Our laboratory customers fill 96-well plates by hand, one row at a time, and want to do a row in one stroke.
We need a hand-held, thumb-operated twelve-channel pipette for 2 to 20 µL that uses our existing disposable tips.

1. Volume 8,000 a year; parts and assembly at most €80 each.
2. Any volume from 2 to 20 µL, the same in all channels, within 0.4 µL. The setting must be readable on the instrument to 0.1 µL.
3. A set volume must resist 50 N·mm of accidental turning.
4. Twelve outlets in a row at microplate pitch, 9 ± 0.1 mm.
5. Tips: an inner shoulder stops on the outlet's end. A sealing land of 3.25 mm bore is centred 0.95 mm above it. The bore is 3.8 mm up to 10 mm, then 5.6 mm inside a 7 mm collar ending 17 mm above the shoulder. Each takes 9 N to push on and 4.5 N to pull off, and is free after 0.3 mm.
6. Thumb force at most 15 N for the measured stroke, with a clear end to it. A further push of at most 35 N must expel at least 5 µL more.
7. All tips thrown off with the same hand, at 45 N or less.
8. The row of outlets can be aimed at any angle to the hand, and stays there.
9. At most 280 mm long, 145 mm wide and 280 g.
10. Used at 4 to 40 °C and wiped with 70% ethanol; the inside meets water and ethanol vapour. No autoclaving.
11. The outlet end comes off without tools for service. Recalibration must damage nothing.

We assemble in-house and have milling, turning, sheet-metal work and prototype printing. Regular suppliers cover die casting, rubber and plastic moulding, stamping, extrusion, cold heading, springs, plating and catalogue hardware.

---

**What the brief loads**

Loading twelve tips pushes up with 12 × 9 = 108 N. Pulling all twelve off together takes 12 × 4.5 = 54 N before any spring is moved. The smallest dose is a tenth of the stroke, so small errors of travel count most there.

**Decisions**

1. **Piston size against thumb travel.** A 1.6 mm piston has 2.01 mm² of area, so 20 µL takes 10 mm and 2 µL takes 1 mm. A 1 mm piston would need 25 mm of thumb travel. A 2.5 mm piston would leave only 0.4 mm for 2 µL.

2. **Seals that stand still.** Each polished 316 piston slides through an FKM lip seal fixed in its cylinder and displaces its own volume. A seal on the piston would meter the bore instead. A moulded bore needs draft: ours widens from 1.9 to 2.24 mm, 39% in area. Fixed seals let us mould 96,000 cylinders a year in PVDF, which serves the price.

3. **Keeping twelve pistons level.** One PEI pushbar, an open channel 18 mm deep, carries all the pistons. With 1.5 N of drag taken at an end piston, its two 1.3 mm walls bend 1.5 × 49.5³ / (3 × 3000 × 1264) ≈ 0.02 mm. A bar 6 mm deep would bend 27 times as much. The brass bearing is 31 mm long, with 0.015 mm play on a ground shaft. That allows 0.015 / 31 × 49.5 = 0.024 mm of tilt at the end channels. Piston heads float 0.1 mm sideways under stamped spring clips, so they follow their seals.

4. **Setting and reading the volume.** The button turns a hexagonal rod, which turns a stainless screw of 0.5 mm pitch in a brass nut: 1 µL a turn. The screw carries the plunger's upper stop. A 1 mm pitch would halve the 18 turns across the range, but also double the error for a given slip of the hand. A scale along the handle loses, because 0.1 µL is only 0.05 mm of travel. Three wheels round the screw count turns instead, with a 10:1 carry, behind a lens window.

5. **Holding the setting.** Friction in the greased thread gives only about 11 to 13 N·mm, short of 50. A lever turns a lock screw through 60° and lowers it 0.25 mm, which wedges a split acetal ring onto the volume screw. A toothed lock would hold only at steps; this one holds at any volume.

6. **Two stops under one thumb.** The return spring rate is 70,000 × 0.6⁴ / (8 × 5.9³ × 19) = 0.29 N/mm. It gives 4.8 N at the top and 7.7 N after 10 mm. The plunger then meets a stop held up by a second spring, preloaded to 9.4 N, so the thumb feels a clear step. Another 3 mm expels 6 µL. A ring magnet in the stop makes the force dip just before it.

7. **A head that turns and comes off.** The plunger rod only rests in a cup on the pushrod, so nothing ties handle and head together there. The stem turns in a journal 13.7 mm long, and a hand-turned nut squeezes a rubber ring under its flange to hold the angle. Tip-loading force passes from the flange to the spigot's end, not through the nut's thread. The housing bears on the stem's groove with 108 / (104 − 86) = 6 MPa.

8. **Throwing off tips in stages.** All at once would take 54 N plus about 7 N of springs, over the 45 N limit. The case itself is the stripper. Its floor has three levels 0.5 mm apart, and a tip is free after 0.3 mm, so the middle four leave first and the outer four last. The peak is 4 × 4.5 + 7 = 25 N, before friction. The ejector travels 10 mm to push the tips' rims below the wide shanks. Its foot presses on a round collar, so any head angle works.

9. **Width and weight.** Housing and pushbar fill the case, so the cap's screws sit in bosses outside its ends. That makes the head 129 mm wide. Housing and stem are PBT-GF30, because aluminium at the same walls would weigh about 1.8 times as much at the far end of the hand. The housing is one half used twice, which saves a mould.

10. **Recalibration.** The upper stop is a threaded insert in the volume screw. Turning it shifts the volume against the reading. A tube key reaches it once the button's set screw is loosened and the button lifted off.

**Making**

- Injection moulding, for handle, head, wheels, levers and buttons: draft, even walls, and slides for cross openings. The sleeve is moulded round the brass nut.
- Cylinders: moulded along their axis, so that no parting line crosses the sealing band.
- Seals: compression moulded, with no flash on lip or bead.
- Nut, volume screw, insert, plunger rod, pull piece and bearing: turned, with a relief behind the volume screw's thread and stock reamer sizes.
- Pistons and guide shaft: cold headed, then ground and polished, with lead-ins.
- Ejector rod and pinion pin: drawn bar, knurled only where they are pressed in.
- Clips are stamped; the five springs are coiled with closed ends.
- Bought: ring magnet, two O-rings, two M2 set screws, sixteen 2.2 mm tapping screws.

**Assembly**

1. Put the blow-out spring and the stop with its magnet into the body.
2. Fit wheels, pinions and pin, volume screw, insert, plunger, clamp ring and lock screw into the sleeve.
3. Latch the sleeve into the body and draw it down with two screws from below.
4. Tighten the lock screw and snap on the lever, tab to the front. Fit window and ejector.
5. Press the bearing into the pushbar. Add pistons, clips, pushrod, return spring and guide shaft.
6. Drop a greased seal into each cylinder, press its retainer in, and slide the cylinders over the pistons. Add the stem with its greased ring and nut, and close the housing halves.
7. Lower this into the case; add stripper springs and cap.
8. Couple the head, fit the button, leak test, and calibrate by weighing with the lock closed.

**Check against the brief**

1. €80: not costed. Moulded cylinders and the shared housing half serve it.
2. Volume: the range is met; the dial runs from 1 to 21.5 µL. The 0.4 µL error is to be tested. Pushbar tilt that reversed during a stroke would cost about 0.1 µL. Reading is missed as drawn: the ticks are 0.02 µL apart, but the wheels still need printed figures.
3. Holding 50 N·mm: to be tested; estimated at 80 when freshly closed. The acetal ring relaxes under load, so the test must follow a long spell locked at 40 °C.
4. Pitch: 9 mm nominal; the tolerance is to be tested on mouldings.
5. Tip fit: met on nominal size, with a 3.3 mm band in the 3.25 mm land. The band's moulding tolerance must still be set to keep that 0.05 mm of squeeze. The 108 N load is to be tested.
6. Thumb force: to be tested. Springs plus 3 N allowed for seal drag give 11 N and 27 N, without the magnet's help. Expelling 5 µL more: met, 6 µL.
7. Ejection: to be tested; worked at 25 N. The foot pushes about 12 mm off centre, and a tilted case could merge the stages. Only 0.2 mm separates them, so the tilt allowed by the case's 0.15 mm side play must be worked out, and the terraces deepened if need be.
8. Aiming: full turn met; holding the angle is to be tested. A dry ring would drag the nut round, hence the grease.
9. Size: met, 248.4 mm long at the highest setting (limit 280), 129 mm wide (145), 248 g (280).
10. Temperature and ethanol: to be tested, above all on the PC-ABS outside, where screws and a press fit keep it stressed. Pieces that crack need another plastic.
11. Service: removal is met, as the head unscrews by hand. The button comes off and goes back for each adjustment, but its M2 thread is cut in PC-ABS. Its wear is to be tested; if it strips, it needs a brass insert.

I accept two more trade-offs. Closing the lock may shift the stop by a few hundredths of a millimetre, so calibration is done locked. Other makes of tip don't fit. One more point stays open: the lever must be reset on its splines as the clamp wears, and the wear that brings the hold down to 50 N·mm has to be found.

design.py (build123d, millimetres) builds the pieces and their assembly, and ends with product, the parts list, where each made piece names the folder of its shop programs. Its other words: bodies: what moves as one, the first standing still; joins: how the copies of a body hold; joints: a tree, each at 0 in the pose drawn; stops: copies that meet at the end of a range; followers: pushed along until they touch; springs: their two ends; order: each copy with the way it comes from, and how far; show: about six seconds of the product at work; stands: false if it is held, hung or bolted down; pushed: stays until it is moved on; yearly: how many are made in a year; spec: the ratings, loads, sizes and flows of such a product. Part 1 of 2:

FILE: design.py
"""Twelve-channel manual pipette, 2 to 20 microlitres: set to 20, locked, nozzle ends on z = 0."""
from math import acos, asin, cos, degrees, pi, radians, sin, tan

from build123d import *


CHANNELS, PITCH = 12, 9
DRAFT = 0.6
SLOPE = tan(radians(DRAFT))
GRIP, LIGHT_GRIP, NIP = 0.05, 0.03, 0.08  # interference in a moulded seat; in a reamed one or on a thin rod; between the housing halves
SCREW_D, SCREW_HEAD, PILOT, SCREW_HOLE = 2.2, 4.6, 1.9, 2.4  # tapping screws ST2.2
SET_D, BUTTON_SET_L, FOOT_SET_L = 2, 4, 3  # set screws M2: plunger button and ejector foot come off for service

# Metering: 2.01 mm2 x 0.5 mm is 1 microlitre a turn
PISTON_D, LEAD, STROKE, BLOW_OUT = 1.6, 0.5, 10, 3
LEAST_STROKE, OVER_TRAVEL = 0.5, 0.75  # the dial stops at 1 and at 21.5 microlitres
DIAL_TRAVEL = STROKE - LEAST_STROKE

# Tips have the maker's own fit: a shoulder inside meets the nozzle's end, a land of 3.25 seals on the band and is free after 0.3,
# and a collar 7 across reaches over the shank to TIP_Z
TIP_Z, EJECT = 17, 10

# Cylinder
NOZZLE_END, BAND_D, BAND_Z, NOZZLE_D, NOZZLE_L, SHANK_D, SHANK_TOP_D = 2.6, 3.3, (0.8, 1.1), 3.6, 10.3, 5.3, 5.7
FLANGE_D, FLANGE_Z, FLANGE_CONE, CYLINDER_L, AIRWAY_D, BORE_D, BORE_Z = 6.6, 31, 0.45, 35, 1.3, 2, 13.5
GLAND_D, GLAND_Z, GLAND_H, SKIRT_ROOM_D = 4.6, 31.8, 1.6, 3.5
SEAL_D, SEAL_BORE, SEAL_BEAD, LIP_D, LIP_T, SKIRT_L = 4.4, 2.2, 0.4, 1.4, 0.3, 1.2  # the greased lip presses on its piston with about 0.5 N
RETAINER_T, RETAINER_NECK_D, RETAINER_NECK_L = 1, 3.8, 1.8

# Case and cap; both have their origin on the seam
SEAM_Z, CASE_W, CASE_T, CASE_R, CASE_WALL = 100, 121.2, 18.2, 3, 1.5
CREASE, CASE_H, CASE_TAPER, TERRACE, STRIPPER_HOLE = 66, 81.3, 3.1, 0.5, 6
TERRACE_W, TERRACE_R = 9.6, 2
STRIPPER_LEAD = 0.6
COLLAR_D, COLLAR_H, COLLAR_BORE, BULGE_L, BLEND = 28.2, 10.3, 23.8, 14.8, 0.6
LUG_X, LUG_D, LUG_L, CAP_H, CAP_WALL, CAP_LIP = 61.3, 6.4, 20, 3.7, 1.7, 1.5

# Housing half, on the heights of the nozzle ends
HOUSING_Z0, HOUSING_Z1, HOUSING_PLAY, HOUSING_ROOM, RIB = 25.5, SEAM_Z - CAP_LIP - EJECT, 0.15, 5.25, 1.5
CEILING_Z, SHELF_Z = CYLINDER_L + RETAINER_T, 38
NECK_D, NECK_Z0, NECK_Z1 = 15.5, 82, 95
BOSS_D, BOSSES = 6.6, ((5 * PITCH, 40.5), (PITCH, 40.5), (14, 85))
POCKET_X, POCKET_Z = 4 * PITCH, 82

# Pushbar and what rides with it
BAR_TOP, BAR_L, BAR_W, BAR_H, BAR_DECK, BAR_WALL, HUB_L, HUB_H = 77.6, 106, 10, 18, 2.2, 1.3, 7.1, 8
PISTON_L, PISTON_HEAD_D, PISTON_HEAD_H, CLIP_PRELOAD = 49, 3, 1, 0.15
CLIP_X, CLIP_T, CLIP_W, CLIP_SPINE, CLIP_CORNER, FINGER_W, PAD_W, CLIP_SCREWS = 3 * PITCH, 0.3, 9.6, 1.8, 0.4, 2.4, 4.6, (-2 * PITCH, 0, 2 * PITCH)
GUIDE_D, GUIDE_PLAY, GUIDE_L, GUIDE_COLLAR_D, GUIDE_COLLAR_H, TAIL_D, TAIL_L = 3.5, 0.015, 49, 6.8, 1.2, 2, 13
BEARING_D, BEARING_L, BEARING_FLANGE_D, BEARING_FLANGE_H, BEARING_NOSE_D, BEARING_NOSE_L = 5, 17, 6.8, 1, 4.8, 14
PUSHROD_D, PUSHROD_SOCKET, CUP_DEPTH = 7, 5, 0.8

# Coupling
HANDLE_Z = 125  # the body's lower face
NUT_D, NUT_END_D, NUT_H, NUT_FLUTES, FLUTE_R, FLUTE_START, FLUTE_DEPTH = 23, 22, 15, 8, 3.6, 3.4, 1
SPIGOT_D, SPIGOT_PITCH, SPIGOT_THREAD, SPIGOT_L, SPIGOT_END_D, WELL_DEPTH = 18, 1, 9, 23, 16.2, 7
JOURNAL_D, JOURNAL_L, JOURNAL_PLAY = 12.4, 13.7, 0.06  # the stem turns in the spigot
STEM_D, STEM_FLANGE_H, STEM_AF, STEM_GROOVE, RING_CORD, RING_GAP, NUT_LIP = 11.5, 2.4, 9.8, (3, 6.5), 2, 1.5, 2.4
STEM_L = HANDLE_Z - SPIGOT_L - NECK_Z0

# Body, from its lower face; a section is (height, half thickness, reach on the ejector side)
BODY_OUT = ((0, 12.2, 21.8), (94.6, 12.5, 24.4))
BODY_IN = ((0, 9.7, 20.1), (100, 10.65, 22.9))
STEP_X, STEP_Z = -12.7, 87.5
BRIM = ((-14, 94.6, 9.7), (-10, 94.6, 11.9), (-5, 94.6, 13.4), (0, 94.6, 14.2), (5, 94.7, 14.4), (10, 94.7, 13.8), (15.5, 94.6, 11.6))  # x, z, half width
HOOK_X, HOOK_Z, HOOK_R, HOOK_T, HOOK_EDGE = 21.5, 80.4, 14, 3.1, 1.1
HOOK = ((90, 9.5), (68, 9.2), (46, 9), (28, 8.4), (14, 7.3), (4, 5.8), (-2, 4.2), (-5, 2.9), (-6.5, 1.8))  # angle, half width
FLARE = ((79, 0, 12, 12), (84, 0.2, 12.4, 12.3), (88.5, 0.8, 12.9, 12.6), (92, 2.3, 14.5, 13), (94.2, 4.6, 16.8, 13.4))  # z, centre x, half length, half width
DISH_X, DISH_Z, DISH_R = 6.5, 103.5, 12
PIP_R, PIP_D, PIP_TOP = 14, 3.6, 98.2
PANEL_X, PANEL_Z, PANEL_W, PANEL_H, PANEL_DEPTH = -1.2, 49, 17.5, 44.5, 0.3
NOTCH_X, NOTCH_Z0, NOTCH_Z1, NOTCH_DEPTH = 7.6, 4, 10, 0.6
FLOOR, STOP_FLANGE_D, STOP_FLANGE_H, STOP_D, STOP_H = 2.5, 16.6, 1.5, 14, 5
SEAT = FLOOR + BLOW_OUT + STOP_FLANGE_H
ANCHOR_R, ANCHOR_ANGLE, ANCHOR_D, ANCHOR_T = 11.7, 150, 6.2, 3  # two screws from below draw the sleeve onto its seat
WINDOW_X, WINDOW_W, WINDOW_H, WINDOW_LEDGE = 10.3, 10.4, 20, 1.4

# Sleeve and volume screw, from the sleeve's lower end
SLEEVE_Z, SLEEVE_D, SLEEVE_WAIST_D, SLEEVE_NECK_D, SLEEVE_L, SLEEVE_BORE = HANDLE_Z + SEAT, 19, 15, 17.4, 72, 9
CHAMBER_H, BAY_Z, BAY_W, POST_W, EAR_T, LOW_EAR_Z, HIGH_EAR_Z = 21, 36, 15.6, 8.6, 2.5, 5, 58
LATCH_W, LATCH_L, LATCH_T, BARB, LATCH_PLAY = 6, 16, 1.3, 0.6, 0.2
MAGNET_D, MAGNET_BORE, MAGNET_H, MAGNET_GAP = 8, 4, 2, 0.8
PULL_D, PULL_H = 13, 3
THREAD_D, BARREL_D, BARREL_AF, FLATS_L, VOLUME_SCREW_Z, VOLUME_SCREW_L = 7, 8.5, 7.2, 16, 19, 53
BUSH_D, BUSH_L, BUSH_WAIST_D, BUSH_WAIST_L = 9.8, 6, 8.4, 2  # volume nut
THREAD_L = CHAMBER_H + BUSH_L + DIAL_TRAVEL - VOLUME_SCREW_Z
RELIEF_D, RELIEF_W, DRIVE_L, DRIVE_PLAY, SCREW_BORE = 6.3, 1.5, 10, 0.1, 4.8
INSERT_D, INSERT_L, INSERT_SUNK, INSERT_ROOM, INSERT_SLOT = 6, 6, 1, 10, 1
ROD_AF, ROD_D, ROD_FOOT_D, ROD_FOOT_L, ROD_TOP_L, ROD_FLAT, ROD_FLAT_L, ROD_NOSE = 4, 3.5, 3.2, 24, 32.5, 3, 10, 0.4
PULL_TOP = STOP_H + STROKE + PULL_H
INSERT_Z = VOLUME_SCREW_Z + VOLUME_SCREW_L - INSERT_SUNK - INSERT_L
ROD_HEX_L = INSERT_Z - PULL_TOP

# Counter
MODULE, WHEEL_TEETH, PINION_TEETH, BACKLASH, WHEEL_R, PINION_R = 0.7, 20, 8, 0.24, 7.48, 3.5
GEAR_H, DRUM_H, CARRY_H, NOTCH_H, WHEEL_PITCH, PIN_D, PIN_L, PIN_SEAT = 1.6, 3.4, 1.4, 1.5, 6.5, 2, 24, 1.98
PIN_TIP_D, PIN_TIP_L = 1.5, 1.85
RAMP_L, RAMP_H = 0.8, 0.5  # a pinion sinks into the notch during a carry, and climbs back over the rim's bevel
PINION_X = -MODULE * (WHEEL_TEETH + PINION_TEETH) / 2
BAY_H = 3 * WHEEL_PITCH + 0.1
WINDOW_Z = SEAT + BAY_Z + BAY_H / 2

# Lock; screw and lever have their origin on the clamp ring
LEVER_RING_D, LEVER_RING_Z, LEVER_RING_H, TAB_R, TAB_W, TAB_H = 21.6, 28, 3.2, 15.5, 3.4, 4.2
LOCK_Z, LOCK_D, LOCK_PITCH, LOCK_SWING, LOCK_NOSE = 61.5, 14, 1.5, 60, 1.5
CLAMP_D, CLAMP_H, CLAMP_ANGLE, CLAMP_SLIT = 12.1, 2.1, 25, 1.6
SPLINES, SPLINE_D, SPLINE_DEPTH, SPLINE_H = 24, 15.4, 0.6, 3
RIDGE_D, RIDGE_H, CLAW, CLAW_W, LEVER_SKIRT = 16.4, 1.2, 0.35, 4, 2.3  # the lever's two claws snap under the ridge
DRAG_Z, DRAG_D, DRAG_CORD, DRAG_W, DRAG_BORE, DRAG_BORE_L = 9, 12.5, 1, 1.4, 14.2, 3  # an O-ring keeps the lever where it is put
LIP_Z = VOLUME_SCREW_Z + VOLUME_SCREW_L + OVER_TRAVEL - LOCK_Z - LOCK_PITCH * LOCK_SWING / 360

# Plunger button
BUTTON_Z, BUTTON_STEM_D, BUTTON_D, BUTTON_RIM_Z, BUTTON_RIM_H, BUTTON_FLUTES = 220, 11.4, 20.2, 21.8, 4.2, 24
BUTTON_SOCKET, BUTTON_WALL, LID_D, LID_SEAT, LID_RISE, BUTTON_SET_Z = 9.5, 1.6, 16.4, 2.4, 1.6, 6.8

# Ejector; the foot has its origin on the body's lower face, the button on the body's step
FOOT_X, FOOT_REACH, FOOT_HALF, FOOT_BORE, FOOT_KNEE, FOOT_L = -9.5, 20, 9.4, 23.4, (-3.1, -6.8), 14.4
KEY_X, KEY_REACH, KEY_HALF, KEY_H, KEY_TILT, KEY_EDGE = -8, 22.2, 10.1, 10.6, 6, 2
EJECTOR_X, EJECTOR_D, EJECTOR_Z0, EJECTOR_L, EJECTOR_KNURL, KEY_WALL = -16.5, 3, -2, 96, 6, 1.3
FOOT_SOCKET, FOOT_SET_Z, EJECTOR_GROOVE_D = 7, 2.5, 2.4

# Springs: wire, outside, active coils, free length, fitted length
RETURN_Z = SHELF_Z + GUIDE_COLLAR_H
BEARING_Z = BAR_TOP - HUB_H - BEARING_FLANGE_H
RETURN_SPRING = (0.6, 6.5, 19, 46, BEARING_Z - RETURN_Z)
BLOW_OUT_SPRING = (1, 11.5, 4, 17.5, WELL_DEPTH + FLOOR + BLOW_OUT)
EJECTOR_SPRING = (0.5, 5.2, 14, 29, STEP_Z - SEAT - HIGH_EAR_Z)
STRIPPER_SPRING = (0.5, 7.5, 8, 28, SEAM_Z + CAP_H - CAP_WALL - POCKET_Z)

UP = (Align.CENTER, Align.CENTER, Align.MIN)
DOWN = (Align.CENTER, Align.CENTER, Align.MAX)
CUT = Mode.SUBTRACT
CHANNEL_X = [(i - (CHANNELS - 1) / 2) * PITCH for i in range(CHANNELS)]


def polar(r, angle, x=0, y=0):
    return x + r * cos(radians(angle)), y + r * sin(radians(angle))


ANCHORS = [polar(ANCHOR_R, s * ANCHOR_ANGLE) for s in (1, -1)]


def spun(*points, mode=Mode.ADD):
    """Revolves an outline of (radius, z) about Z."""
    with BuildSketch(Plane.XZ) as outline:
        with BuildLine():
            Polyline(*points, close=True)
        make_face()
    return revolve(outline.sketch, Axis.Z, mode=mode)


def egg(z, half, reach):
    """The handle's section: round towards the hook, elliptical towards the ejector."""
    with BuildSketch(Plane.XY.offset(z)) as section:
        with BuildLine():
            ThreePointArc((0, -half), (half, 0), (0, half))
            add(Edge.make_ellipse(reach, half, start_angle=90, end_angle=270))
        make_face()
    return section.sketch


def egg_loft(rows, inset=0, mode=Mode.ADD):
    return loft([egg(z, half - inset, reach - inset) for z, half, reach in rows], ruled=True, mode=mode)


def tube(outer, bore, length):
    with BuildPart() as p:
        Cylinder(outer / 2, length, align=UP)
        Cylinder(bore / 2, length, align=UP, mode=CUT)
    return p.part


# Handle

def hook_section(x, z, angle, half):
    """A crowned strip with round edges, square to the hook's line."""
    flat, crown = half - HOOK_EDGE, min(HOOK_T / 2, HOOK_EDGE + (half - HOOK_EDGE) / 6)
    big = (flat ** 2 + crown ** 2 - HOOK_EDGE ** 2) / (2 * (crown - HOOK_EDGE))
    u, v = flat * big / (big - HOOK_EDGE), (big - crown) * HOOK_EDGE / (big - HOOK_EDGE)
    with BuildSketch(Plane((x, 0, z), x_dir=(0, 1, 0), z_dir=(sin(radians(angle)), 0, -cos(radians(angle))))) as section:
        with BuildLine():
            for s in (1, -1):
                ThreePointArc((s * u, s * v), (0, s * crown), (-s * u, s * v))
                ThreePointArc((-s * u, s * v), (-s * half, 0), (-s * u, -s * v))
        make_face()
    return section.sketch


def make_body():
    with BuildPart() as skin:
        egg_loft(((NOTCH_Z0 - 1, *BODY_OUT[0][1:]), BODY_OUT[1]), -1)
        egg_loft(BODY_OUT, PANEL_DEPTH, CUT)
        with BuildSketch(Plane.XZ):
            with Locations((PANEL_X, PANEL_Z)):
                Ellipse(PANEL_W / 2, PANEL_H / 2)
        extrude(amount=20, both=True, mode=Mode.INTERSECT)
    with BuildPart() as notch:
        with Locations((NOTCH_X, 0, NOTCH_Z0)):
            Box(10, 30, NOTCH_Z1 - NOTCH_Z0, align=(Align.MIN, Align.CENTER, Align.MIN))
        Cylinder(BODY_OUT[0][1] - NOTCH_DEPTH, NOTCH_Z1, align=UP, mode=CUT)
    with BuildPart() as p:
        egg_loft(BODY_OUT)
        fillet(p.edges().group_by(Axis.Z)[0], 0.5)
        loft([hook_section(x, z, 90, half) for x, z, half in BRIM]
             + [hook_section(*polar(HOOK_R, a, HOOK_X, HOOK_Z), a, half) for a, half in HOOK])
        for z, x, length, half in FLARE:
            with BuildSketch(Plane.XY.offset(z)):
                with Locations((x, 0)):
                    Ellipse(length, half, rotation=180)
        loft()
        with BuildSketch(Plane.XZ):  # step for the ejector button
            Polygon((STEP_X, STEP_Z), (STEP_X + 0.3, STEP_Z + 15), (-30, STEP_Z + 15), (-30, STEP_Z), align=None)
        extrude(amount=20, both=True, mode=CUT)
        egg_loft(BODY_IN, mode=CUT)
        well, ledge, seat = STOP_FLANGE_D / 2 + 0.2, FOOT_BORE / 2 - 0.25, BLOW_OUT_SPRING[1] / 2 + 0.3
        end, journal, lip = SPIGOT_END_D / 2, (JOURNAL_D + JOURNAL_PLAY) / 2, PUSHROD_D / 2 + 0.4
        spun((journal, -SPIGOT_L), (end, -SPIGOT_L), (end + 0.15, -SPIGOT_THREAD), (SPIGOT_D / 2, 0.7 - SPIGOT_THREAD), (SPIGOT_D / 2, 0),
             (ledge, 0), (ledge - 0.1, SEAT), (well + 0.05, SEAT), (well, FLOOR), (seat + 0.1, FLOOR), (seat, -WELL_DEPTH), (lip, -WELL_DEPTH),
             (lip, -SPIGOT_THREAD), (journal - SLOPE * (SPIGOT_L - SPIGOT_THREAD), -SPIGOT_THREAD))  # floor and spigot
        with Locations(*[polar(ANCHOR_R, s * (ANCHOR_ANGLE - 18)) for s in (1, -1)]):  # webs from the anchors to the wall
            Cylinder(1.7, SEAT, align=UP)
        with Locations(*ANCHORS):
            Cone(ANCHOR_D / 2, ANCHOR_D / 2 - 0.1, SEAT, align=UP)
            Cone(SCREW_HEAD / 2, SCREW_HEAD / 2 - 0.05, SEAT - ANCHOR_T, align=UP, mode=CUT)
            Cylinder(SCREW_HOLE / 2, SEAT, align=UP, mode=CUT)
        add([skin.part, notch.part], mode=CUT)
        with Locations((NOTCH_X, 0, SEAT)):  # opening for the sleeve's latch
            Box(10, LATCH_W + 0.6, NOTCH_Z1 - SEAT, align=(Align.MIN, Align.CENTER, Align.MIN), mode=CUT)
        for x, width in ((WINDOW_X, WINDOW_W), (NOTCH_X, WINDOW_W - 2 * WINDOW_LEDGE)):
            with Locations((x, 0, WINDOW_Z)):
                Box(10, width, WINDOW_H, align=(Align.MIN, Align.CENTER, Align.CENTER), mode=CUT)
        with Locations((DISH_X, 0, DISH_Z)):  # thins the root of the hook
            Sphere(DISH_R, mode=CUT)
        with Locations((*polar(PIP_R, LOCK_SWING - 90 + degrees(asin((TAB_W + PIP_D) / 2 / PIP_R))), PIP_TOP)):  # stops the opened lock
            Cylinder(PIP_D / 2, 5, align=DOWN)
        fillet(p.edges().sort_by(Axis.Z)[-1], 0.6)
    return p.part


def make_window():
    """A plano-convex pane that enlarges the counter, with an index line behind."""
    with BuildPart() as p:
        with BuildSketch(Plane.YZ):
            Rectangle(WINDOW_W - 0.2, WINDOW_H - 0.2)
        extrude(amount=3, taper=2)
        with Locations((-WINDOW_X, 0)):
            Cylinder((BODY_OUT[0][1] + BODY_OUT[1][1]) / 2, WINDOW_H, mode=Mode.INTERSECT)
        with Locations((0, 0, -WHEEL_PITCH - GEAR_H)):
            Box(0.4, 0.4, 3, rotation=(0, 0, 45), mode=CUT)
    return p.part


def pin_channel():
    """Room for the core of the pinion pin's lower seat."""
    with BuildPart() as p:
        with BuildSketch():
            with Locations((PINION_X, 0)):
                Rectangle(PIN_D + 0.8, PIN_D + 0.8)
        extrude(amount=BAY_Z - EAR_T - 0.5, taper=DRAFT)
    return p.part


BUSH = [(BUSH_D / 2, 0), *[(d / 2, (BUSH_L + s * BUSH_WAIST_L) / 2) for d, s in ((BUSH_D, -1), (BUSH_WAIST_D, -1), (BUSH_WAIST_D, 1), (BUSH_D, 1))], (BUSH_D / 2, BUSH_L)]


def make_sleeve():
    r, waist, ear, top = SLEEVE_D / 2, SLEEVE_WAIST_D / 2, -EJECTOR_X + 6, BAY_Z + BAY_H
    chamber, bore, pin_ear, drag = STOP_D / 2 + 0.2, SLEEVE_BORE / 2, -PINION_X + 2.8, DRAG_BORE / 2
    cone = [(CLAMP_D / 2 + h * tan(radians(CLAMP_ANGLE)), LOCK_Z + h) for h in (0.5, -CLAMP_H - 0.8)]
    with BuildPart() as p:
        spun((chamber + 0.3, 0), (r - 0.1, 0), (r, LOW_EAR_Z), (ear, LOW_EAR_Z), (ear, LOW_EAR_Z + EAR_T - 0.4), (r, LOW_EAR_Z + EAR_T),
             (r, CHAMBER_H + 1), (waist, CHAMBER_H + 3), (waist, BAY_Z - EAR_T - 1), (pin_ear, BAY_Z - EAR_T - 0.5), (pin_ear, BAY_Z - 0.25),
             (bore, BAY_Z), (bore - 0.1, CHAMBER_H + BUSH_L), *[(x, CHAMBER_H + z) for x, z in BUSH[::-1]], (chamber, CHAMBER_H))
        spun((bore, top), (ear, top + 0.55), (ear, HIGH_EAR_Z), (SLEEVE_NECK_D / 2, HIGH_EAR_Z), (SLEEVE_NECK_D / 2 - 0.15, SLEEVE_L),
             (drag + 0.25, SLEEVE_L), (drag, SLEEVE_L - 0.6), (drag, SLEEVE_L - DRAG_BORE_L), (LOCK_D / 2, SLEEVE_L - DRAG_BORE_L),
             (LOCK_D / 2, cone[0][1]), *cone, (bore, cone[1][1]))
        with BuildSketch():  # bosses for the anchor screws
            with PolarLocations(ANCHOR_R - 0.8, 2, ANCHOR_ANGLE, 360 - 2 * ANCHOR_ANGLE, endpoint=True):
                SlotCenterToCenter(1.6, 2 * SCREW_D)
        extrude(amount=LOW_EAR_Z + 0.5, taper=-DRAFT)
        with BuildSketch(Plane.XY.offset(BAY_Z - 1)):  # posts either side of the counter
            for s in (1, -1):
                Polygon((0, s * BAY_W / 2), (s * POST_W / 2, s * (BAY_W / 2 + 0.1)), (s * POST_W / 2, s * 11), (-s * POST_W / 2, s * 11),
                        (-s * POST_W / 2, s * (BAY_W / 2 + 0.1)), align=None)
        extrude(amount=BAY_H + 2)
        egg_loft([(z - SEAT, half, reach) for z, half, reach in BODY_IN], 0.15, Mode.INTERSECT)
        with Locations((5, 0)):  # latch arm and barb
            Box(6, LATCH_W + 2.4, LATCH_L, align=(Align.MIN, Align.CENTER, Align.MIN), mode=CUT)
        with BuildPart():
            catch, reach = NOTCH_Z1 - SEAT - LATCH_PLAY, BODY_IN[0][1] + 0.1 + BARB
            spun((r - LATCH_T, 0.2), (r, 0.2), (reach, catch - 0.7), (reach, catch), (r, catch), (r, LATCH_L + 1), (r - LATCH_T - 0.2, LATCH_L + 1))
            Box(SLEEVE_D, LATCH_W, 2 * LATCH_L, align=(Align.MIN, Align.CENTER, Align.MIN), mode=Mode.INTERSECT)
        with Locations(*ANCHORS):
            Cone(PILOT / 2 + 0.04, PILOT / 2 - 0.04, LOW_EAR_Z + EAR_T, align=UP, mode=CUT)
        with Locations((0.8 + PINION_X, 0, CHAMBER_H + 1)):  # rib behind the pin's channel
            Box(2, PIN_D, BAY_Z - CHAMBER_H - 2, align=(Align.MIN, Align.CENTER, Align.MIN))
        with Locations((EJECTOR_X, 0)):
            Cylinder(EJECTOR_D / 2 + 0.12, SLEEVE_L, align=UP, mode=CUT)
        with Locations((PINION_X, 0, BAY_Z)):
            Cylinder(PIN_SEAT / 2, SLEEVE_L, align=UP, mode=CUT)
            Cylinder(PIN_TIP_D / 2 + 0.04, EAR_T + 2, align=DOWN, mode=CUT)
        add(pin_channel(), mode=CUT)
    return p.part


def make_volume_nut():
    """Moulded into the sleeve: its waist holds it both ways, its knurl against turning."""
    with BuildPart() as p:
        spun((THREAD_D / 2, 0), *BUSH, (THREAD_D / 2, BUSH_L))
    return p.part


def make_volume_screw():
    r, barrel, top = THREAD_D / 2, BARREL_D / 2, VOLUME_SCREW_L
    with BuildPart() as p:
        spun((0, 0), (r - 0.4, 0), (r, 0.4), (r, THREAD_L - RELIEF_W), (RELIEF_D / 2, THREAD_L - RELIEF_W), (RELIEF_D / 2, THREAD_L),
             (barrel, THREAD_L), (barrel, top - 0.2), (barrel - 0.2, top), (0, top))
        with Locations((0, 0, top)):
            Cylinder(SCREW_BORE / 2, top - DRIVE_L, align=DOWN, mode=CUT)
            Cylinder(INSERT_D / 2, INSERT_ROOM, align=DOWN, mode=CUT)
        with BuildSketch():
            RegularPolygon((ROD_AF + DRIVE_PLAY) / 2, 6, major_radius=False)
        extrude(amount=DRIVE_L, mode=CUT)
        with Locations((0, BARREL_AF / 2 + 1, THREAD_L), (0, -BARREL_AF / 2 - 1, THREAD_L)):  # flats that drive the counter
            Box(BARREL_D, 2, FLATS_L, align=UP, mode=CUT)
    return p.part


def make_calibration_insert():
    r, bore = INSERT_D / 2, ROD_D / 2 + 0.05
    with BuildPart() as p:
        spun((bore, 0), (r - 0.35, 0), (r, 0.35), (r, INSERT_L - 0.35), (r - 0.35, INSERT_L), (bore, INSERT_L))
        with Locations((0, 0, INSERT_L)):
            Box(INSERT_D, INSERT_SLOT, INSERT_SLOT, align=DOWN, mode=CUT)
    return p.part


def make_plunger_rod():
    """Its origin is the shoulder for the pull piece; the flat on top drives the dial, and holds the screw during calibration."""
    foot, seat, r, top = ROD_FOOT_D / 2, (ROD_D + LIGHT_GRIP) / 2, ROD_D / 2, ROD_HEX_L + ROD_TOP_L
    with BuildPart() as p:
        spun((0, -ROD_FOOT_L), (foot, -ROD_FOOT_L), (foot, -PULL_H - 0.5), (seat, -PULL_H), (seat, 0), (0, 0))
        fillet(p.edges().group_by(Axis.Z)[0], ROD_NOSE)
        with BuildSketch():
            RegularPolygon(ROD_AF / 2, 6, major_radius=False)
        extrude(amount=ROD_HEX_L)
        spun((0, ROD_HEX_L), (r, ROD_HEX_L), (r, top - 0.3), (r - 0.3, top), (0, top))
        with Locations((0, ROD_FLAT - r, top)):
            Box(ROD_AF, 1, ROD_FLAT_L, align=(Align.CENTER, Align.MIN, Align.MAX), mode=CUT)
    return p.part


def make_pull_piece():
    with BuildPart() as p:
        Cylinder(PULL_D / 2, PULL_H, align=UP)
        chamfer(p.edges().filter_by(GeomType.CIRCLE), 0.3)
        Hole(ROD_D / 2)
    return p.part


def make_bottom_stop():
    r, flange, bore, pocket = STOP_D / 2, STOP_FLANGE_D / 2, ROD_FOOT_D / 2 + 0.25, MAGNET_D / 2 - GRIP
    roof = STOP_H - MAGNET_GAP
    floor = roof - MAGNET_H - 0.1
    with BuildPart() as p:
        spun((pocket + 0.3, -STOP_FLANGE_H), (flange, -STOP_FLANGE_H), (flange, 0), (r, 0), (r - 0.1, STOP_H), (bore, STOP_H), (bore, roof), (pocket, roof),
             (pocket, floor), (pocket - 0.15, floor - 0.3), (pocket + 0.2, floor - 1.2))
    return p.part


def gear(teeth, root, tip, start, every=1):
    """Involute teeth, the first at the angle start; with every = 2 each second one is left out."""
    pitch, step = MODULE * teeth / 2, 360 / teeth * every
    base = pitch * cos(radians(20))
    involute = lambda r: tan(a := acos(base / r)) - a
    flank = [(r, degrees((pi * MODULE - BACKLASH) / 4 / pitch + involute(pitch) - involute(r))) for r in (base, (base + tip) / 2, tip)]
    foot, land = flank[0][1], flank[2][1]
    with BuildSketch() as outline:
        with BuildLine():
            for at in (start + k * step for k in range(teeth // every)):
                for side in (-1, 1):
                    Line(polar(root, at + side * foot), polar(base, at + side * foot))
                    ThreePointArc(*[polar(r, at + side * half) for r, half in flank])
                CenterArc((0, 0), tip, at - land, 2 * land)
                CenterArc((0, 0), root, at + foot, step - 2 * foot)
        make_face()
    return outline.sketch


def counter_wheel(ticks, driven):
    """At a whole figure: the carry notch stands one tooth short of the pinion, which is on -X."""
    root, step, rim = MODULE * (WHEEL_TEETH / 2 - 1.25), 360 / WHEEL_TEETH, GEAR_H + DRUM_H
    teeth, low = gear(WHEEL_TEETH, root, WHEEL_R, step / 2), GEAR_H if driven else 0
    sector = lambda half, mode: Polygon((0, 0), polar(10, 180 + step - half), polar(10, 180 + step + half), align=None, mode=mode)
    with BuildPart() as p:
        spun((0, low), (WHEEL_R, low), (WHEEL_R, rim - RAMP_H), (WHEEL_R - RAMP_L, rim), (0, rim))
        with Locations((0, 0, low)):
            with PolarLocations(WHEEL_R, ticks):
                Box(0.35, 0.35, GEAR_H + 1.2 - low, align=UP, rotation=(0, 0, 45), mode=CUT)
        if driven:
            extrude(teeth, GEAR_H)
        with BuildSketch(Plane.XY.offset(rim)):  # notch in the locking rim
            sector(step / 2, Mode.ADD)
            add(teeth, mode=CUT)
        extrude(amount=-NOTCH_H, mode=CUT)
        with BuildSketch(Plane.XY.offset(rim - RAMP_H)):  # two carry teeth
            add(teeth)
            sector(step, Mode.INTERSECT)
            Circle(root)
        extrude(amount=RAMP_H + CARRY_H)
        with BuildSketch():
            Circle(BARREL_D / 2 + 0.1)
            if not driven:
                Rectangle(2 * BARREL_D, BARREL_AF + 0.15, mode=Mode.INTERSECT)
        extrude(amount=rim + CARRY_H, mode=CUT)
    return p.part


def make_drive_wheel():
    return counter_wheel(50, False)


def make_counter_wheel():
    return counter_wheel(10, True)


def make_pinion():
    """Every second tooth is short, and rides on the lower wheel's rim between carries."""
    root = MODULE * (PINION_TEETH / 2 - 1.15)
    with BuildPart() as p:
        extrude(gear(PINION_TEETH, root, PINION_R, 0), CARRY_H + GEAR_H - 0.1)
        extrude(gear(PINION_TEETH, root, PINION_R, 360 / PINION_TEETH, 2), 0.2 - NOTCH_H)
        Hole(PIN_D / 2 + 0.05)
    return p.part


def make_pinion_pin():
    """Knurled at its top end, and pressed in until its shoulder meets the lower ear."""
    r, tip = PIN_D / 2, PIN_TIP_D / 2
    with BuildPart() as p:
        spun((0, 0), (tip - 0.3, 0), (tip, 0.3), (tip, PIN_TIP_L), (r, PIN_TIP_L), (r, PIN_L - 0.3), (r - 0.3, PIN_L), (0, PIN_L))
    return p.part


def make_clamp_ring():
    """Drawn wedged shut on the screw; the cone grips it harder than the screw does, so it needs no key."""
    bore = BARREL_D / 2 - 0.02
    with BuildPart() as p:
        spun((bore, 0), (CLAMP_D / 2, 0), (CLAMP_D / 2 - CLAMP_H * tan(radians(CLAMP_ANGLE)), -CLAMP_H), (bore, -CLAMP_H))
        Box(CLAMP_D, CLAMP_SLIT, 2 * CLAMP_H, align=(Align.MIN, Align.CENTER, Align.CENTER), mode=CUT)
    return p.part


def spline(play):
    with BuildSketch(Plane.XY.offset(LEVER_RING_Z - SPLINE_H)) as star:
        Polygon(*[polar(SPLINE_D / 2 + play - SPLINE_DEPTH * (k % 2), 180 * k / SPLINES) for k in range(2 * SPLINES)], align=None)
        Circle(BUTTON_STEM_D / 2 + 0.35, mode=CUT)
    return star.sketch


def make_lock_screw():
    """Its nose wedges the clamp ring; its lip is the volume screw's upper stop."""
    r, bore, top = LOCK_D / 2, BUTTON_STEM_D / 2 + 0.15, LEVER_RING_Z - SPLINE_H
    pilot, barrel, nose = BODY_IN[1][1] - 0.3, SPLINE_D / 2 + 0.1, CLAMP_D / 2 - 0.1
    low, high, ridge = DRAG_Z - DRAG_W / 2, DRAG_Z + DRAG_W / 2, RIDGE_D / 2
    with BuildPart() as p:
        spun((SLEEVE_BORE / 2, 0), (nose, 0), (nose, LOCK_NOSE - 0.5), (r, LOCK_NOSE + 0.5), (r, low), (DRAG_D / 2, low), (DRAG_D / 2, high), (r, high),
             (r, LIP_Z + 0.3), (barrel, LIP_Z + 0.8), (barrel, top - 4.1), (pilot, top - 3.9), (pilot, top - 2.7), (barrel, top - 2.5),
             (barrel, top - RIDGE_H), (ridge, top - RIDGE_H + 0.3), (ridge, top - 0.4), (barrel, top), (bore + 0.2, top),
             (bore, LIP_Z + 1.2), (INSERT_D / 2 + 0.1, LIP_Z + 1.2), (INSERT_D / 2 + 0.1, LIP_Z), (SLEEVE_BORE / 2 - 0.1, LIP_Z))
        extrude(spline(0), SPLINE_H)
    return p.part


def make_lock_lever():
    """Snaps over the splines with its tab to the front once the lock screw is tight, and is set on again when the clamp wears."""
    ring, top, bore = LEVER_RING_D / 2, LEVER_RING_Z + LEVER_RING_H, BUTTON_STEM_D / 2 + 0.35
    barrel, ridge, skirt, end = SPLINE_D / 2, RIDGE_D / 2, RIDGE_D / 2 + 1.1, LEVER_RING_Z - SPLINE_H
    with BuildPart() as p:
        spun((bore + 0.2, end + 0.1), (ridge + 0.05, end + 0.1), (ridge + 0.1, end - LEVER_SKIRT), (skirt - 0.1, end - LEVER_SKIRT), (skirt, LEVER_RING_Z),
             (ring, LEVER_RING_Z), (ring, LEVER_RING_Z + 1.4), (ring - 2, top), (bore + 0.7, top + 0.15), (bore + 0.05, top - 1.5), (bore, LEVER_RING_Z), (bore + 0.2, LEVER_RING_Z))
        extrude(spline(0.05), SPLINE_H, mode=CUT)
        with Locations((0, 0, end - RIDGE_H)):  # a window over each claw
            Box(2 * ring, CLAW_W, RIDGE_H + 0.1, align=UP, mode=CUT)
        with BuildPart():
            spun((ridge - CLAW, end - RIDGE_H), (ridge - CLAW, end - RIDGE_H - 0.3), (ridge + 0.2, end - LEVER_SKIRT), (ridge + 0.2, end - RIDGE_H))
            Box(2 * ring, CLAW_W, top, align=UP, mode=Mode.INTERSECT)
        with BuildSketch(Plane.XY.offset(LEVER_RING_Z)) as tab:
            with BuildLine():
                Line((0, -barrel), (TAB_W / 2 + 2.2, -barrel))
                RadiusArc((TAB_W / 2 + 2.2, -barrel), (TAB_W / 2, -ring - 1), -5)
                Polyline((TAB_W / 2, -ring - 1), (TAB_W / 2, -TAB_R), (0, -TAB_R))
                mirror(about=Plane.YZ)
            make_face()
            fillet(tab.vertices().group_by(Axis.Y)[0].filter_by(lambda v: abs(v.X) > 1), 1.2)
        with BuildPart(mode=Mode.PRIVATE) as blade:
            extrude(tab.sketch, TAB_H, dir=(0, 0, 1))
            fillet(blade.edges().group_by(Axis.Z)[-1].filter_by(lambda e: e.center().Y < -barrel - 0.1), 0.9)
        add(blade.part)
    return p.part


def with_set_screw_hole(blank, x, z):
    with BuildPart() as p:
        add(blank)
        with Locations(Plane((x, 0, z), z_dir=(0, 1, 0))):
            Cylinder(SET_D / 2, 10, align=UP, mode=CUT)
    return p.part


def button_blank():
    r, rim, top, flare = BUTTON_STEM_D / 2, BUTTON_D / 2, BUTTON_RIM_Z + BUTTON_RIM_H, 5.5
    inner, seat = r - BUTTON_WALL, top - LID_SEAT
    with BuildPart() as p:
        with BuildSketch(Plane.XZ):
            with BuildLine():
                Polyline((0, BUTTON_SOCKET + 2), (0, 0), (r - 0.2, 0), (r, BUTTON_RIM_Z - flare))
                TangentArc((r, BUTTON_RIM_Z - flare), (rim - 0.9, BUTTON_RIM_Z - 0.3), tangent=(0.01, 1))
                Polyline((rim - 0.9, BUTTON_RIM_Z - 0.3), (rim, BUTTON_RIM_Z + 0.3), (rim - 0.1, top - 0.7), (rim - 0.7, top), (LID_D / 2, top),
                         (LID_D / 2, seat), (LID_D / 2 - 1, seat))
                TangentArc((inner, BUTTON_RIM_Z - flare), (LID_D / 2 - 1, seat), tangent=(0.01, 1))
                Polyline((inner, BUTTON_RIM_Z - flare), (inner - 0.2, BUTTON_SOCKET + 2), (0, BUTTON_SOCKET + 2))
            make_face()
        revolve(axis=Axis.Z)
        with Locations((0, 0, BUTTON_RIM_Z - 1)):
            with PolarLocations(rim + 0.55, BUTTON_FLUTES):
                Cone(0.95, 1.05, BUTTON_RIM_H + 1, align=UP, mode=CUT)
        with BuildSketch():  # socket for the rod's flat
            Circle(ROD_D / 2 + 0.04)
            with Locations((0, ROD_FLAT - ROD_D / 2 + 0.04)):
                Rectangle(ROD_AF, 1, align=(Align.CENTER, Align.MIN), mode=CUT)
        extrude(amount=BUTTON_SOCKET, mode=CUT)
    return p.part


def make_plunger_button():
    return with_set_screw_hole(button_blank(), 0, BUTTON_SET_Z)


def make_button_cap():
    r, wall = LID_D / 2 - 0.1, 1.4
    with BuildPart() as p:
        with BuildSketch(Plane.XZ):
            with BuildLine():
                Polyline((r - wall, -wall + 0.3), (r - wall, -LID_SEAT), (r - 0.2, -LID_SEAT), (r, 0.3 - LID_SEAT), (r, 0))
                TangentArc((0, LID_RISE), (r, 0), tangent=(1, 0))
                Line((0, LID_RISE), (0, LID_RISE - wall))
                TangentArc((0, LID_RISE - wall), (r - wall, -wall + 0.3), tangent=(1, 0))
            make_face()
        revolve(axis=Axis.Z)
    return p.part


def crescent(z, inset):
    """The ejector button's section: what the lever's ring leaves of the body's mouth."""
    with BuildSketch(Plane.XY.offset(z)) as section:
        Ellipse(KEY_REACH - inset, KEY_HALF - inset)
        with Locations((KEY_X - inset, 0)):
            Rectangle(40, 40, align=(Align.MIN, Align.CENTER), mode=CUT)
        Circle(LEVER_RING_D / 2 + 0.3 + inset, mode=CUT)
    return section.sketch


def make_ejector_button():
    skirt = STEP_Z - SEAT - HIGH_EAR_Z - EJECT
    with BuildPart() as p:
        loft([crescent(-skirt, 0.4), crescent(0, 0), crescent(KEY_H + 1, 0.15)], ruled=True)
        split(bisect_by=Plane((STEP_X, 0, KEY_H), z_dir=(-sin(radians(KEY_TILT)), 0, cos(radians(KEY_TILT)))), keep=Keep.BOTTOM)
        fillet(p.faces().sort_by(Axis.Z)[-1].edges().sort_by(Axis.X)[0], KEY_EDGE)
        loft([crescent(-skirt, KEY_WALL + 0.2), crescent(KEY_H - 2.8, KEY_WALL + 0.45)], mode=CUT)
        with Locations((EJECTOR_X, 0)):
            Cone(EJECTOR_SPRING[1] / 2, EJECTOR_SPRING[1] / 2 + 0.1, KEY_H - 2, align=UP)
            Cylinder((EJECTOR_D - LIGHT_GRIP) / 2, EJECTOR_Z0 + EJECTOR_L - STEP_Z, align=UP, mode=CUT)
    return p.part


def make_ejector_rod():
    """Knurled at the top for the button; the plain end passes the sleeve's ears and has a groove for the foot's set screw."""
    with BuildPart() as p:
        Cylinder(EJECTOR_D / 2, EJECTOR_L, align=UP)
        chamfer(p.edges().filter_by(GeomType.CIRCLE), 0.3)
        with Locations((0, 0, FOOT_SET_Z - EJECTOR_Z0 - SET_D / 2)):
            add(tube(EJECTOR_D + 1, EJECTOR_GROOVE_D, SET_D), mode=CUT)
    return p.part


def foot_blank():
    top, blade, lean = SEAT + LOW_EAR_Z, COLLAR_D / 2 - 0.1, 0.5
    with BuildPart() as p:
        egg_loft(((-FOOT_L, FOOT_HALF - lean, FOOT_REACH - lean), (top, FOOT_HALF, FOOT_REACH)))
        split(bisect_by=Plane((FOOT_X, 0, top), z_dir=(top + FOOT_L, 0, -lean)), keep=Keep.BOTTOM)
        spun((FOOT_BORE / 2 + lean, -FOOT_L), (blade - 0.1, -FOOT_L), (blade, FOOT_KNEE[1]), (FOOT_REACH + 1, FOOT_KNEE[0]), (FOOT_REACH + 1, top),
             (FOOT_BORE / 2, top), mode=Mode.INTERSECT)
        with Locations(*[(x, y, top) for x, y in ANCHORS]):  # room for the body's anchors
            Cone(ANCHOR_D / 2 + 0.3, ANCHOR_D / 2 + 0.45, top + 0.2, align=DOWN, mode=CUT)
        with Locations((EJECTOR_X, 0, EJECTOR_Z0)):
            Cylinder(EJECTOR_D / 2 + 0.04, EJECTOR_L, align=UP, mode=CUT)
        with Locations((EJECTOR_X, 0, top)):
            Cone(EJECTOR_D / 2 + 0.15, EJECTOR_D / 2 + 0.25, top - EJECTOR_Z0 - FOOT_SOCKET, align=DOWN, mode=CUT)
    return p.part


def make_ejector_foot():
    """Its set screw is reached with the ejector pressed down."""
    return with_set_screw_hole(foot_blank(), EJECTOR_X, FOOT_SET_Z)


# Head

def make_coupling_nut():
    r, end, bore, lip = NUT_D / 2, NUT_END_D / 2, SPIGOT_D / 2, -SPIGOT_L - STEM_FLANGE_H - RING_GAP
    room, skirt = SPIGOT_END_D / 2 + 0.15, end - FLUTE_DEPTH - 0.1
    start = r - (r - end) * FLUTE_START / NUT_H
    lean = degrees((start - end + FLUTE_DEPTH) / (NUT_H - FLUTE_START))
    with BuildPart() as p:
        spun((bore, 0), (r - 0.4, 0), (r, -0.4), (end, -NUT_H), (room + 0.15, -NUT_H), (room + 0.2, -SPIGOT_THREAD - 1.5), (bore, -SPIGOT_THREAD - 1))
        with PolarLocations(0, NUT_FLUTES):
            with Locations((start + FLUTE_R, 0, -FLUTE_START)):
                Cylinder(FLUTE_R, 2 * NUT_H, rotation=(0, lean, 0), mode=CUT)
        spun((room + 0.15, -NUT_H), (skirt, -NUT_H), (skirt - 0.15, lip - NUT_LIP), (STEM_D / 2 + 0.2, lip - NUT_LIP), (STEM_D / 2 + 0.2, lip), (room, lip))  # inside the collar
    return p.part


def make_stem():
    """The flange takes the thrust, the journal above it keeps the head square to the handle."""
    r, flange, journal, bore, top = STEM_D / 2, SPIGOT_END_D / 2, JOURNAL_D / 2, PUSHROD_D / 2 + 0.2, STEM_L + JOURNAL_L
    flare, tip = SLOPE * top / 2, journal - SLOPE * JOURNAL_L
    with BuildPart() as p:
        spun((bore + flare, 0), (r, 0), (r, STEM_L - STEM_FLANGE_H), (flange, STEM_L - STEM_FLANGE_H), (flange, STEM_L), (journal, STEM_L),
             (tip, top - 0.5), (tip - 0.3, top), (bore + flare, top), (bore, top / 2))
        with BuildSketch(Plane.XY.offset(STEM_GROOVE[0])):  # hexagon that keys it to the housing
            Circle(STEM_D)
            RegularPolygon(STEM_AF / 2, 6, major_radius=False, mode=CUT)
        extrude(amount=STEM_GROOVE[1] - STEM_GROOVE[0], mode=CUT)
    return p.part


def case_rows(inset, floor):
    """Height from the seam, half width and half thickness of the case, inset from its outside."""
    lean, taper = SLOPE * CREASE, CASE_TAPER * (floor - CREASE) / (CASE_H - CREASE)
    return [(z, CASE_W / 2 - inset - less, CASE_T / 2 - inset - less) for z, less in ((0, 0), (-CREASE, lean), (-floor, lean + taper))]


def case_loft(inset, floor, mode=Mode.ADD, seam=0):
    sections = []
    for z, x, y in case_rows(inset, floor):
        with BuildSketch(Plane.XY.offset(seam + z)) as section:
            RectangleRounded(2 * x, 2 * y, CASE_R - inset)
        sections.append(section.sketch)
    return loft(sections, ruled=True, mode=mode)


def finger(r, length):
    """A drafted round, hanging from z = 0, that ends in a ball."""
    with BuildPart() as p:
        end = r - SLOPE * length
        with BuildSketch(Plane.XZ):
            with BuildLine():
                Polyline((0, -length - end), (0, 0), (r, 0), (end, -length))
                RadiusArc((end, -length), (0, -length - end), end)
            make_face()
        revolve(axis=Axis.Z)
    return p.part


def make_case():
    """The whole case strips the tips; two terraces under its floor take them four at a time."""
    with BuildPart() as p:
        case_loft(0, CASE_H)
        fillet(p.edges().group_by(Axis.Z)[0], BLEND)
        for k, span in enumerate((8, 4)):
            with BuildSketch(Plane.XY.offset(-CASE_H - k * TERRACE)):
                RectangleRounded(span * PITCH + 1, TERRACE_W - k * TERRACE, TERRACE_R)
            extrude(amount=-TERRACE, taper=20)
        add(finger(COLLAR_D / 2, BULGE_L))
        fillet(p.edges(Select.NEW).filter_by(lambda e: e.center().Z < -1), BLEND)
        with Locations((LUG_X, 0), (-LUG_X, 0)):
            add(finger(LUG_D / 2, LUG_L - LUG_D / 2))
        case_loft(CASE_WALL, CASE_H - CASE_WALL, CUT)
        add(finger(COLLAR_D / 2 - CASE_WALL, BULGE_L), mode=CUT)
        with BuildSketch(Plane.XY.offset(HOUSING_Z0 - SEAM_Z)):  # rests for the housing
            with Locations((5 * PITCH, 0), (-5 * PITCH, 0)):
                Rectangle(1.1, 2 * case_rows(1.2, SEAM_Z - HOUSING_Z0)[2][2])
        with BuildPart(mode=Mode.PRIVATE) as rests:
            extrude(p.pending_faces, -(HOUSING_Z0 - SEAM_Z + CASE_H - 1), taper=-DRAFT)
            case_loft(0.7, CASE_H, Mode.INTERSECT)
        add(rests.part)
        with Locations(*[(x, 0, CASE_WALL - CASE_H) for x in CHANNEL_X]):  # lead-ins bring the floor back over the nozzles' shoulders
            CounterSinkHole(STRIPPER_HOLE / 2, STRIPPER_HOLE / 2 + STRIPPER_LEAD, 2 * CASE_WALL, 90)
        with Locations((LUG_X, 0), (-LUG_X, 0)):
            Cone(PILOT / 2 - 0.12, PILOT / 2 + 0.03, LUG_L - 5, align=DOWN, mode=CUT)
    return p.part

def make_cap():
    ceiling = CAP_H - CAP_WALL
    outline = lambda inset: RectangleRounded(CASE_W - 2 * inset, CASE_T - 2 * inset, max(CASE_R - inset, 0.5))
    with BuildPart() as p:
        with BuildSketch():
            outline(0)
        extrude(amount=CAP_H, taper=1)
        fillet(p.edges().group_by(Axis.Z)[-1], 1.8)
        Cone(COLLAR_D / 2, COLLAR_D / 2 - 0.15, COLLAR_H, align=UP)
        fillet(p.edges(Select.NEW).filter_by(lambda e: e.center().Z > 0.1), BLEND)
        fillet(p.edges().group_by(Axis.Z)[-1], 0.4)
        with BuildSketch():  # lip that enters the case
            outline(CASE_WALL + 0.2)
        extrude(amount=-CAP_LIP, taper=2)
        with BuildSketch(Plane.XY.offset(-CAP_LIP)):
            outline(CASE_WALL + 1.3)
            Circle(COLLAR_D / 2 - 0.1, mode=CUT)
        extrude(amount=CAP_LIP + ceiling, taper=1, mode=CUT)
        spun((0, -CAP_LIP), (COLLAR_BORE / 2 + 0.15, -CAP_LIP), (COLLAR_BORE / 2, COLLAR_H), (0, COLLAR_H), mode=CUT)
        with Locations((LUG_X, 0), (-LUG_X, 0)):
            Cone(LUG_D / 2 - 0.05, LUG_D / 2 - 0.15, CAP_H + 0.2, align=UP)
        with Locations((LUG_X, 0, CAP_H + 0.2), (-LUG_X, 0, CAP_H + 0.2)):
            CounterBoreHole(SCREW_HOLE / 2, SCREW_HEAD / 2 - 0.1, 2)
        with Locations((POCKET_X, 0, ceiling), (-POCKET_X, 0, ceiling)):  # pegs for the stripper springs
            Cone(2.9, 3.1, 2.8, align=DOWN)
            Cone(1.9, 1.8, 2.8, align=DOWN, mode=CUT)
    return p.part


def housing_outline(inset, z0, z1):
    """The inside of the case from the front, between two heights."""
    (_, top, _), (_, crease, _), (_, low, _) = case_rows(CASE_WALL + HOUSING_PLAY + inset, SEAM_Z - HOUSING_Z0)
    side = [(low, HOUSING_Z0), (crease, SEAM_Z - CREASE), (top, SEAM_Z)]
    with BuildSketch(Plane.XZ) as outline:
        Polygon(*side, *[(-x, z) for x, z in side[::-1]], align=None)
        with Locations((0, z0)):
            Rectangle(CASE_W, z1 - z0, align=(Align.CENTER, Align.MIN), mode=Mode.INTERSECT)
    return outline.sketch


def housing_blank():
    with BuildPart() as p:
        extrude(housing_outline(0.05, HOUSING_Z0, HOUSING_Z1), -CASE_T / 2, taper=DRAFT)
        case_loft(CASE_WALL + HOUSING_PLAY, CASE_H, Mode.INTERSECT, SEAM_Z)
        with Locations((0, 0, NECK_Z0)):
            Cylinder(NECK_D / 2, NECK_Z1 - NECK_Z0, align=UP)
        split(bisect_by=Plane.XZ, keep=Keep.BOTTOM)
    return p.part


def cylinder_seat():
    """The halves nip the shank in two ribs and the retainer's neck in the shelf; the cone wedges the flange up against the shelf."""
    shank, top, flange, neck = ((d - NIP) / 2 for d in (SHANK_D, SHANK_TOP_D, FLANGE_D, RETAINER_NECK_D))
    with BuildPart() as p:
        spun((0, NOZZLE_L), (shank, NOZZLE_L), (top, FLANGE_Z), (flange, FLANGE_Z + FLANGE_CONE), (neck, FLANGE_Z + FLANGE_CONE), (neck, SHELF_Z + 0.1), (0, SHELF_Z + 0.1))
    return p.part


def make_housing():
    """The rear half, open towards -Y; the front one is the same piece turned round. Screws enter on its +X side."""
    face, top = Plane.XZ, HOUSING_Z1 - RIB
    bays = ((HOUSING_Z0 + RIB, FLANGE_Z - RIB, HOUSING_ROOM - 1.7), (FLANGE_Z + 0.3, CEILING_Z, HOUSING_ROOM - 0.9), (SHELF_Z, top, HOUSING_ROOM))
    with BuildPart() as p:
        add(housing_blank())
        for z0, z1, depth in bays:
            extrude(housing_outline(RIB + 0.2, z0, z1), -depth, taper=DRAFT, mode=CUT)
        pocket = STRIPPER_SPRING[1] + 0.8
        with BuildSketch(face.offset(-HOUSING_ROOM)):  # ribs: spring pockets, the stem's socket, screw bosses
            with Locations((POCKET_X, POCKET_Z - 1.3), (-POCKET_X, POCKET_Z - 1.3)):
                Rectangle(pocket + 2 * RIB, top - POCKET_Z + 2, align=(Align.CENTER, Align.MIN))
            with Locations((0, NECK_Z0 + 0.1)):
                Rectangle(NECK_D + 0.5, top - NECK_Z0 + 0.6, align=(Align.CENTER, Align.MIN))
            for x, z in BOSSES:
                with Locations((x, z), (-x, z)):
                    Circle(BOSS_D / 2)
                    if z < SHELF_Z + BOSS_D:
                        Rectangle(PITCH - RETAINER_NECK_D - 0.2, z - SHELF_Z + 0.5, align=(Align.CENTER, Align.MAX))
        extrude(amount=HOUSING_ROOM, taper=DRAFT)
        with Locations((POCKET_X, 0, POCKET_Z), (-POCKET_X, 0, POCKET_Z)):
            Cylinder(pocket / 2, HOUSING_Z1, align=UP, mode=CUT)
        for z0, z1 in ((NECK_Z0, NECK_Z0 + STEM_GROOVE[0]), (NECK_Z0 + STEM_GROOVE[1] - 0.02, NECK_Z1)):
            with Locations((0, 0, z0)):
                Cylinder((STEM_D - NIP) / 2, z1 - z0, align=UP, mode=CUT)
        with BuildSketch(Plane.XY.offset(NECK_Z0)):
            RegularPolygon(STEM_AF / 2 + 0.08, 6, major_radius=False)
        extrude(amount=NECK_Z1 - NECK_Z0, mode=CUT)
        with Locations(*[(x, 0) for x in CHANNEL_X]):
            add(cylinder_seat(), mode=CUT)
        with Locations((0, 0, SHELF_Z + 1)):  # three ribs nip the guide shaft's tail
            Cylinder((TAIL_D - NIP) / 2, TAIL_L + 1, align=DOWN, mode=CUT)
        for x, z in BOSSES:
            with BuildSketch(face):
                with Locations((x, z)):
                    Circle(SCREW_HOLE / 2)
                with Locations((-x, z)):
                    Circle(PILOT / 2)
            extrude(amount=-CASE_T, mode=CUT)
            with BuildSketch(face.offset(-3.5)):
                with Locations((x, z)):
                    Circle(SCREW_HEAD / 2)
            extrude(amount=-CASE_T / 2, taper=-DRAFT, mode=CUT)
    return p.part


def make_cylinder():
    gland, room, throat = GLAND_D / 2, SKIRT_ROOM_D / 2, GLAND_Z - SKIRT_L - 0.3
    with BuildPart() as p:
        spun((AIRWAY_D / 2 + 0.1, 0), (NOZZLE_END / 2, 0), (BAND_D / 2, BAND_Z[0]), (BAND_D / 2, BAND_Z[1]), (NOZZLE_D / 2, NOZZLE_L), (SHANK_D / 2, NOZZLE_L),
             (SHANK_TOP_D / 2, FLANGE_Z), (FLANGE_D / 2, FLANGE_Z + FLANGE_CONE), (FLANGE_D / 2 + 0.04, CYLINDER_L), (gland + 0.2, CYLINDER_L), (gland, CYLINDER_L - 0.3),
             (gland, GLAND_Z), (room, GLAND_Z), (BORE_D / 2 + 0.3, throat), (BORE_D / 2 + 0.12, throat - 0.3), (BORE_D / 2 - 0.05, BORE_Z), (AIRWAY_D / 2 - 0.04, BORE_Z - 0.5))
    return p.part


def make_seal():
    """Drawn free: the retainer flattens the bead on its flange, and the piston widens the lip at the end of its tapered skirt."""
    r, lip, root = SEAL_D / 2, LIP_D / 2, SKIRT_ROOM_D / 2 - 0.05
    with BuildPart() as p:
        spun((lip, -SKIRT_L), (lip + LIP_T, -SKIRT_L), (root, 0), (r, 0), (r, GLAND_H), (r - 0.2, GLAND_H + SEAL_BEAD), (r - 0.45, GLAND_H + SEAL_BEAD),
             (r - 0.65, GLAND_H), (SEAL_BORE / 2, GLAND_H), (SEAL_BORE / 2 - 0.2, 0))
    return p.part


def make_retainer():
    """Pressed into the cylinder up to its flange, which is its origin; its bore leads the piston into the seal."""
    plug, flange, neck, bore = (GLAND_D + GRIP) / 2, FLANGE_D / 2, RETAINER_NECK_D / 2, PISTON_D / 2 + 0.1
    low, top = GLAND_Z + GLAND_H - CYLINDER_L, RETAINER_T + RETAINER_NECK_L
    with BuildPart() as p:
        spun((bore, low), (plug - 0.15, low), (plug, low + 0.2), (plug, 0), (flange, 0), (flange, RETAINER_T - 0.2), (flange - 0.4, RETAINER_T), (neck, RETAINER_T),
             (neck, top), (bore + 0.3, top), (bore + 0.05, top - 0.5))
    return p.part


def shank(d, length):
    """The outline of a ground pin that points down from z = 0 and ends in a lead-in."""
    return [(0, -length), (d / 2 - 0.25, -length), (d / 2, 0.6 - length), (d / 2, 0)]


PISTON = shank(PISTON_D, PISTON_L) + [(PISTON_HEAD_D / 2, 0), (PISTON_HEAD_D / 2, PISTON_HEAD_H - 0.35), (PISTON_HEAD_D / 2 - 1.05, PISTON_HEAD_H), (0, PISTON_HEAD_H)]
COLLAR_TOP = 1 + GUIDE_COLLAR_H
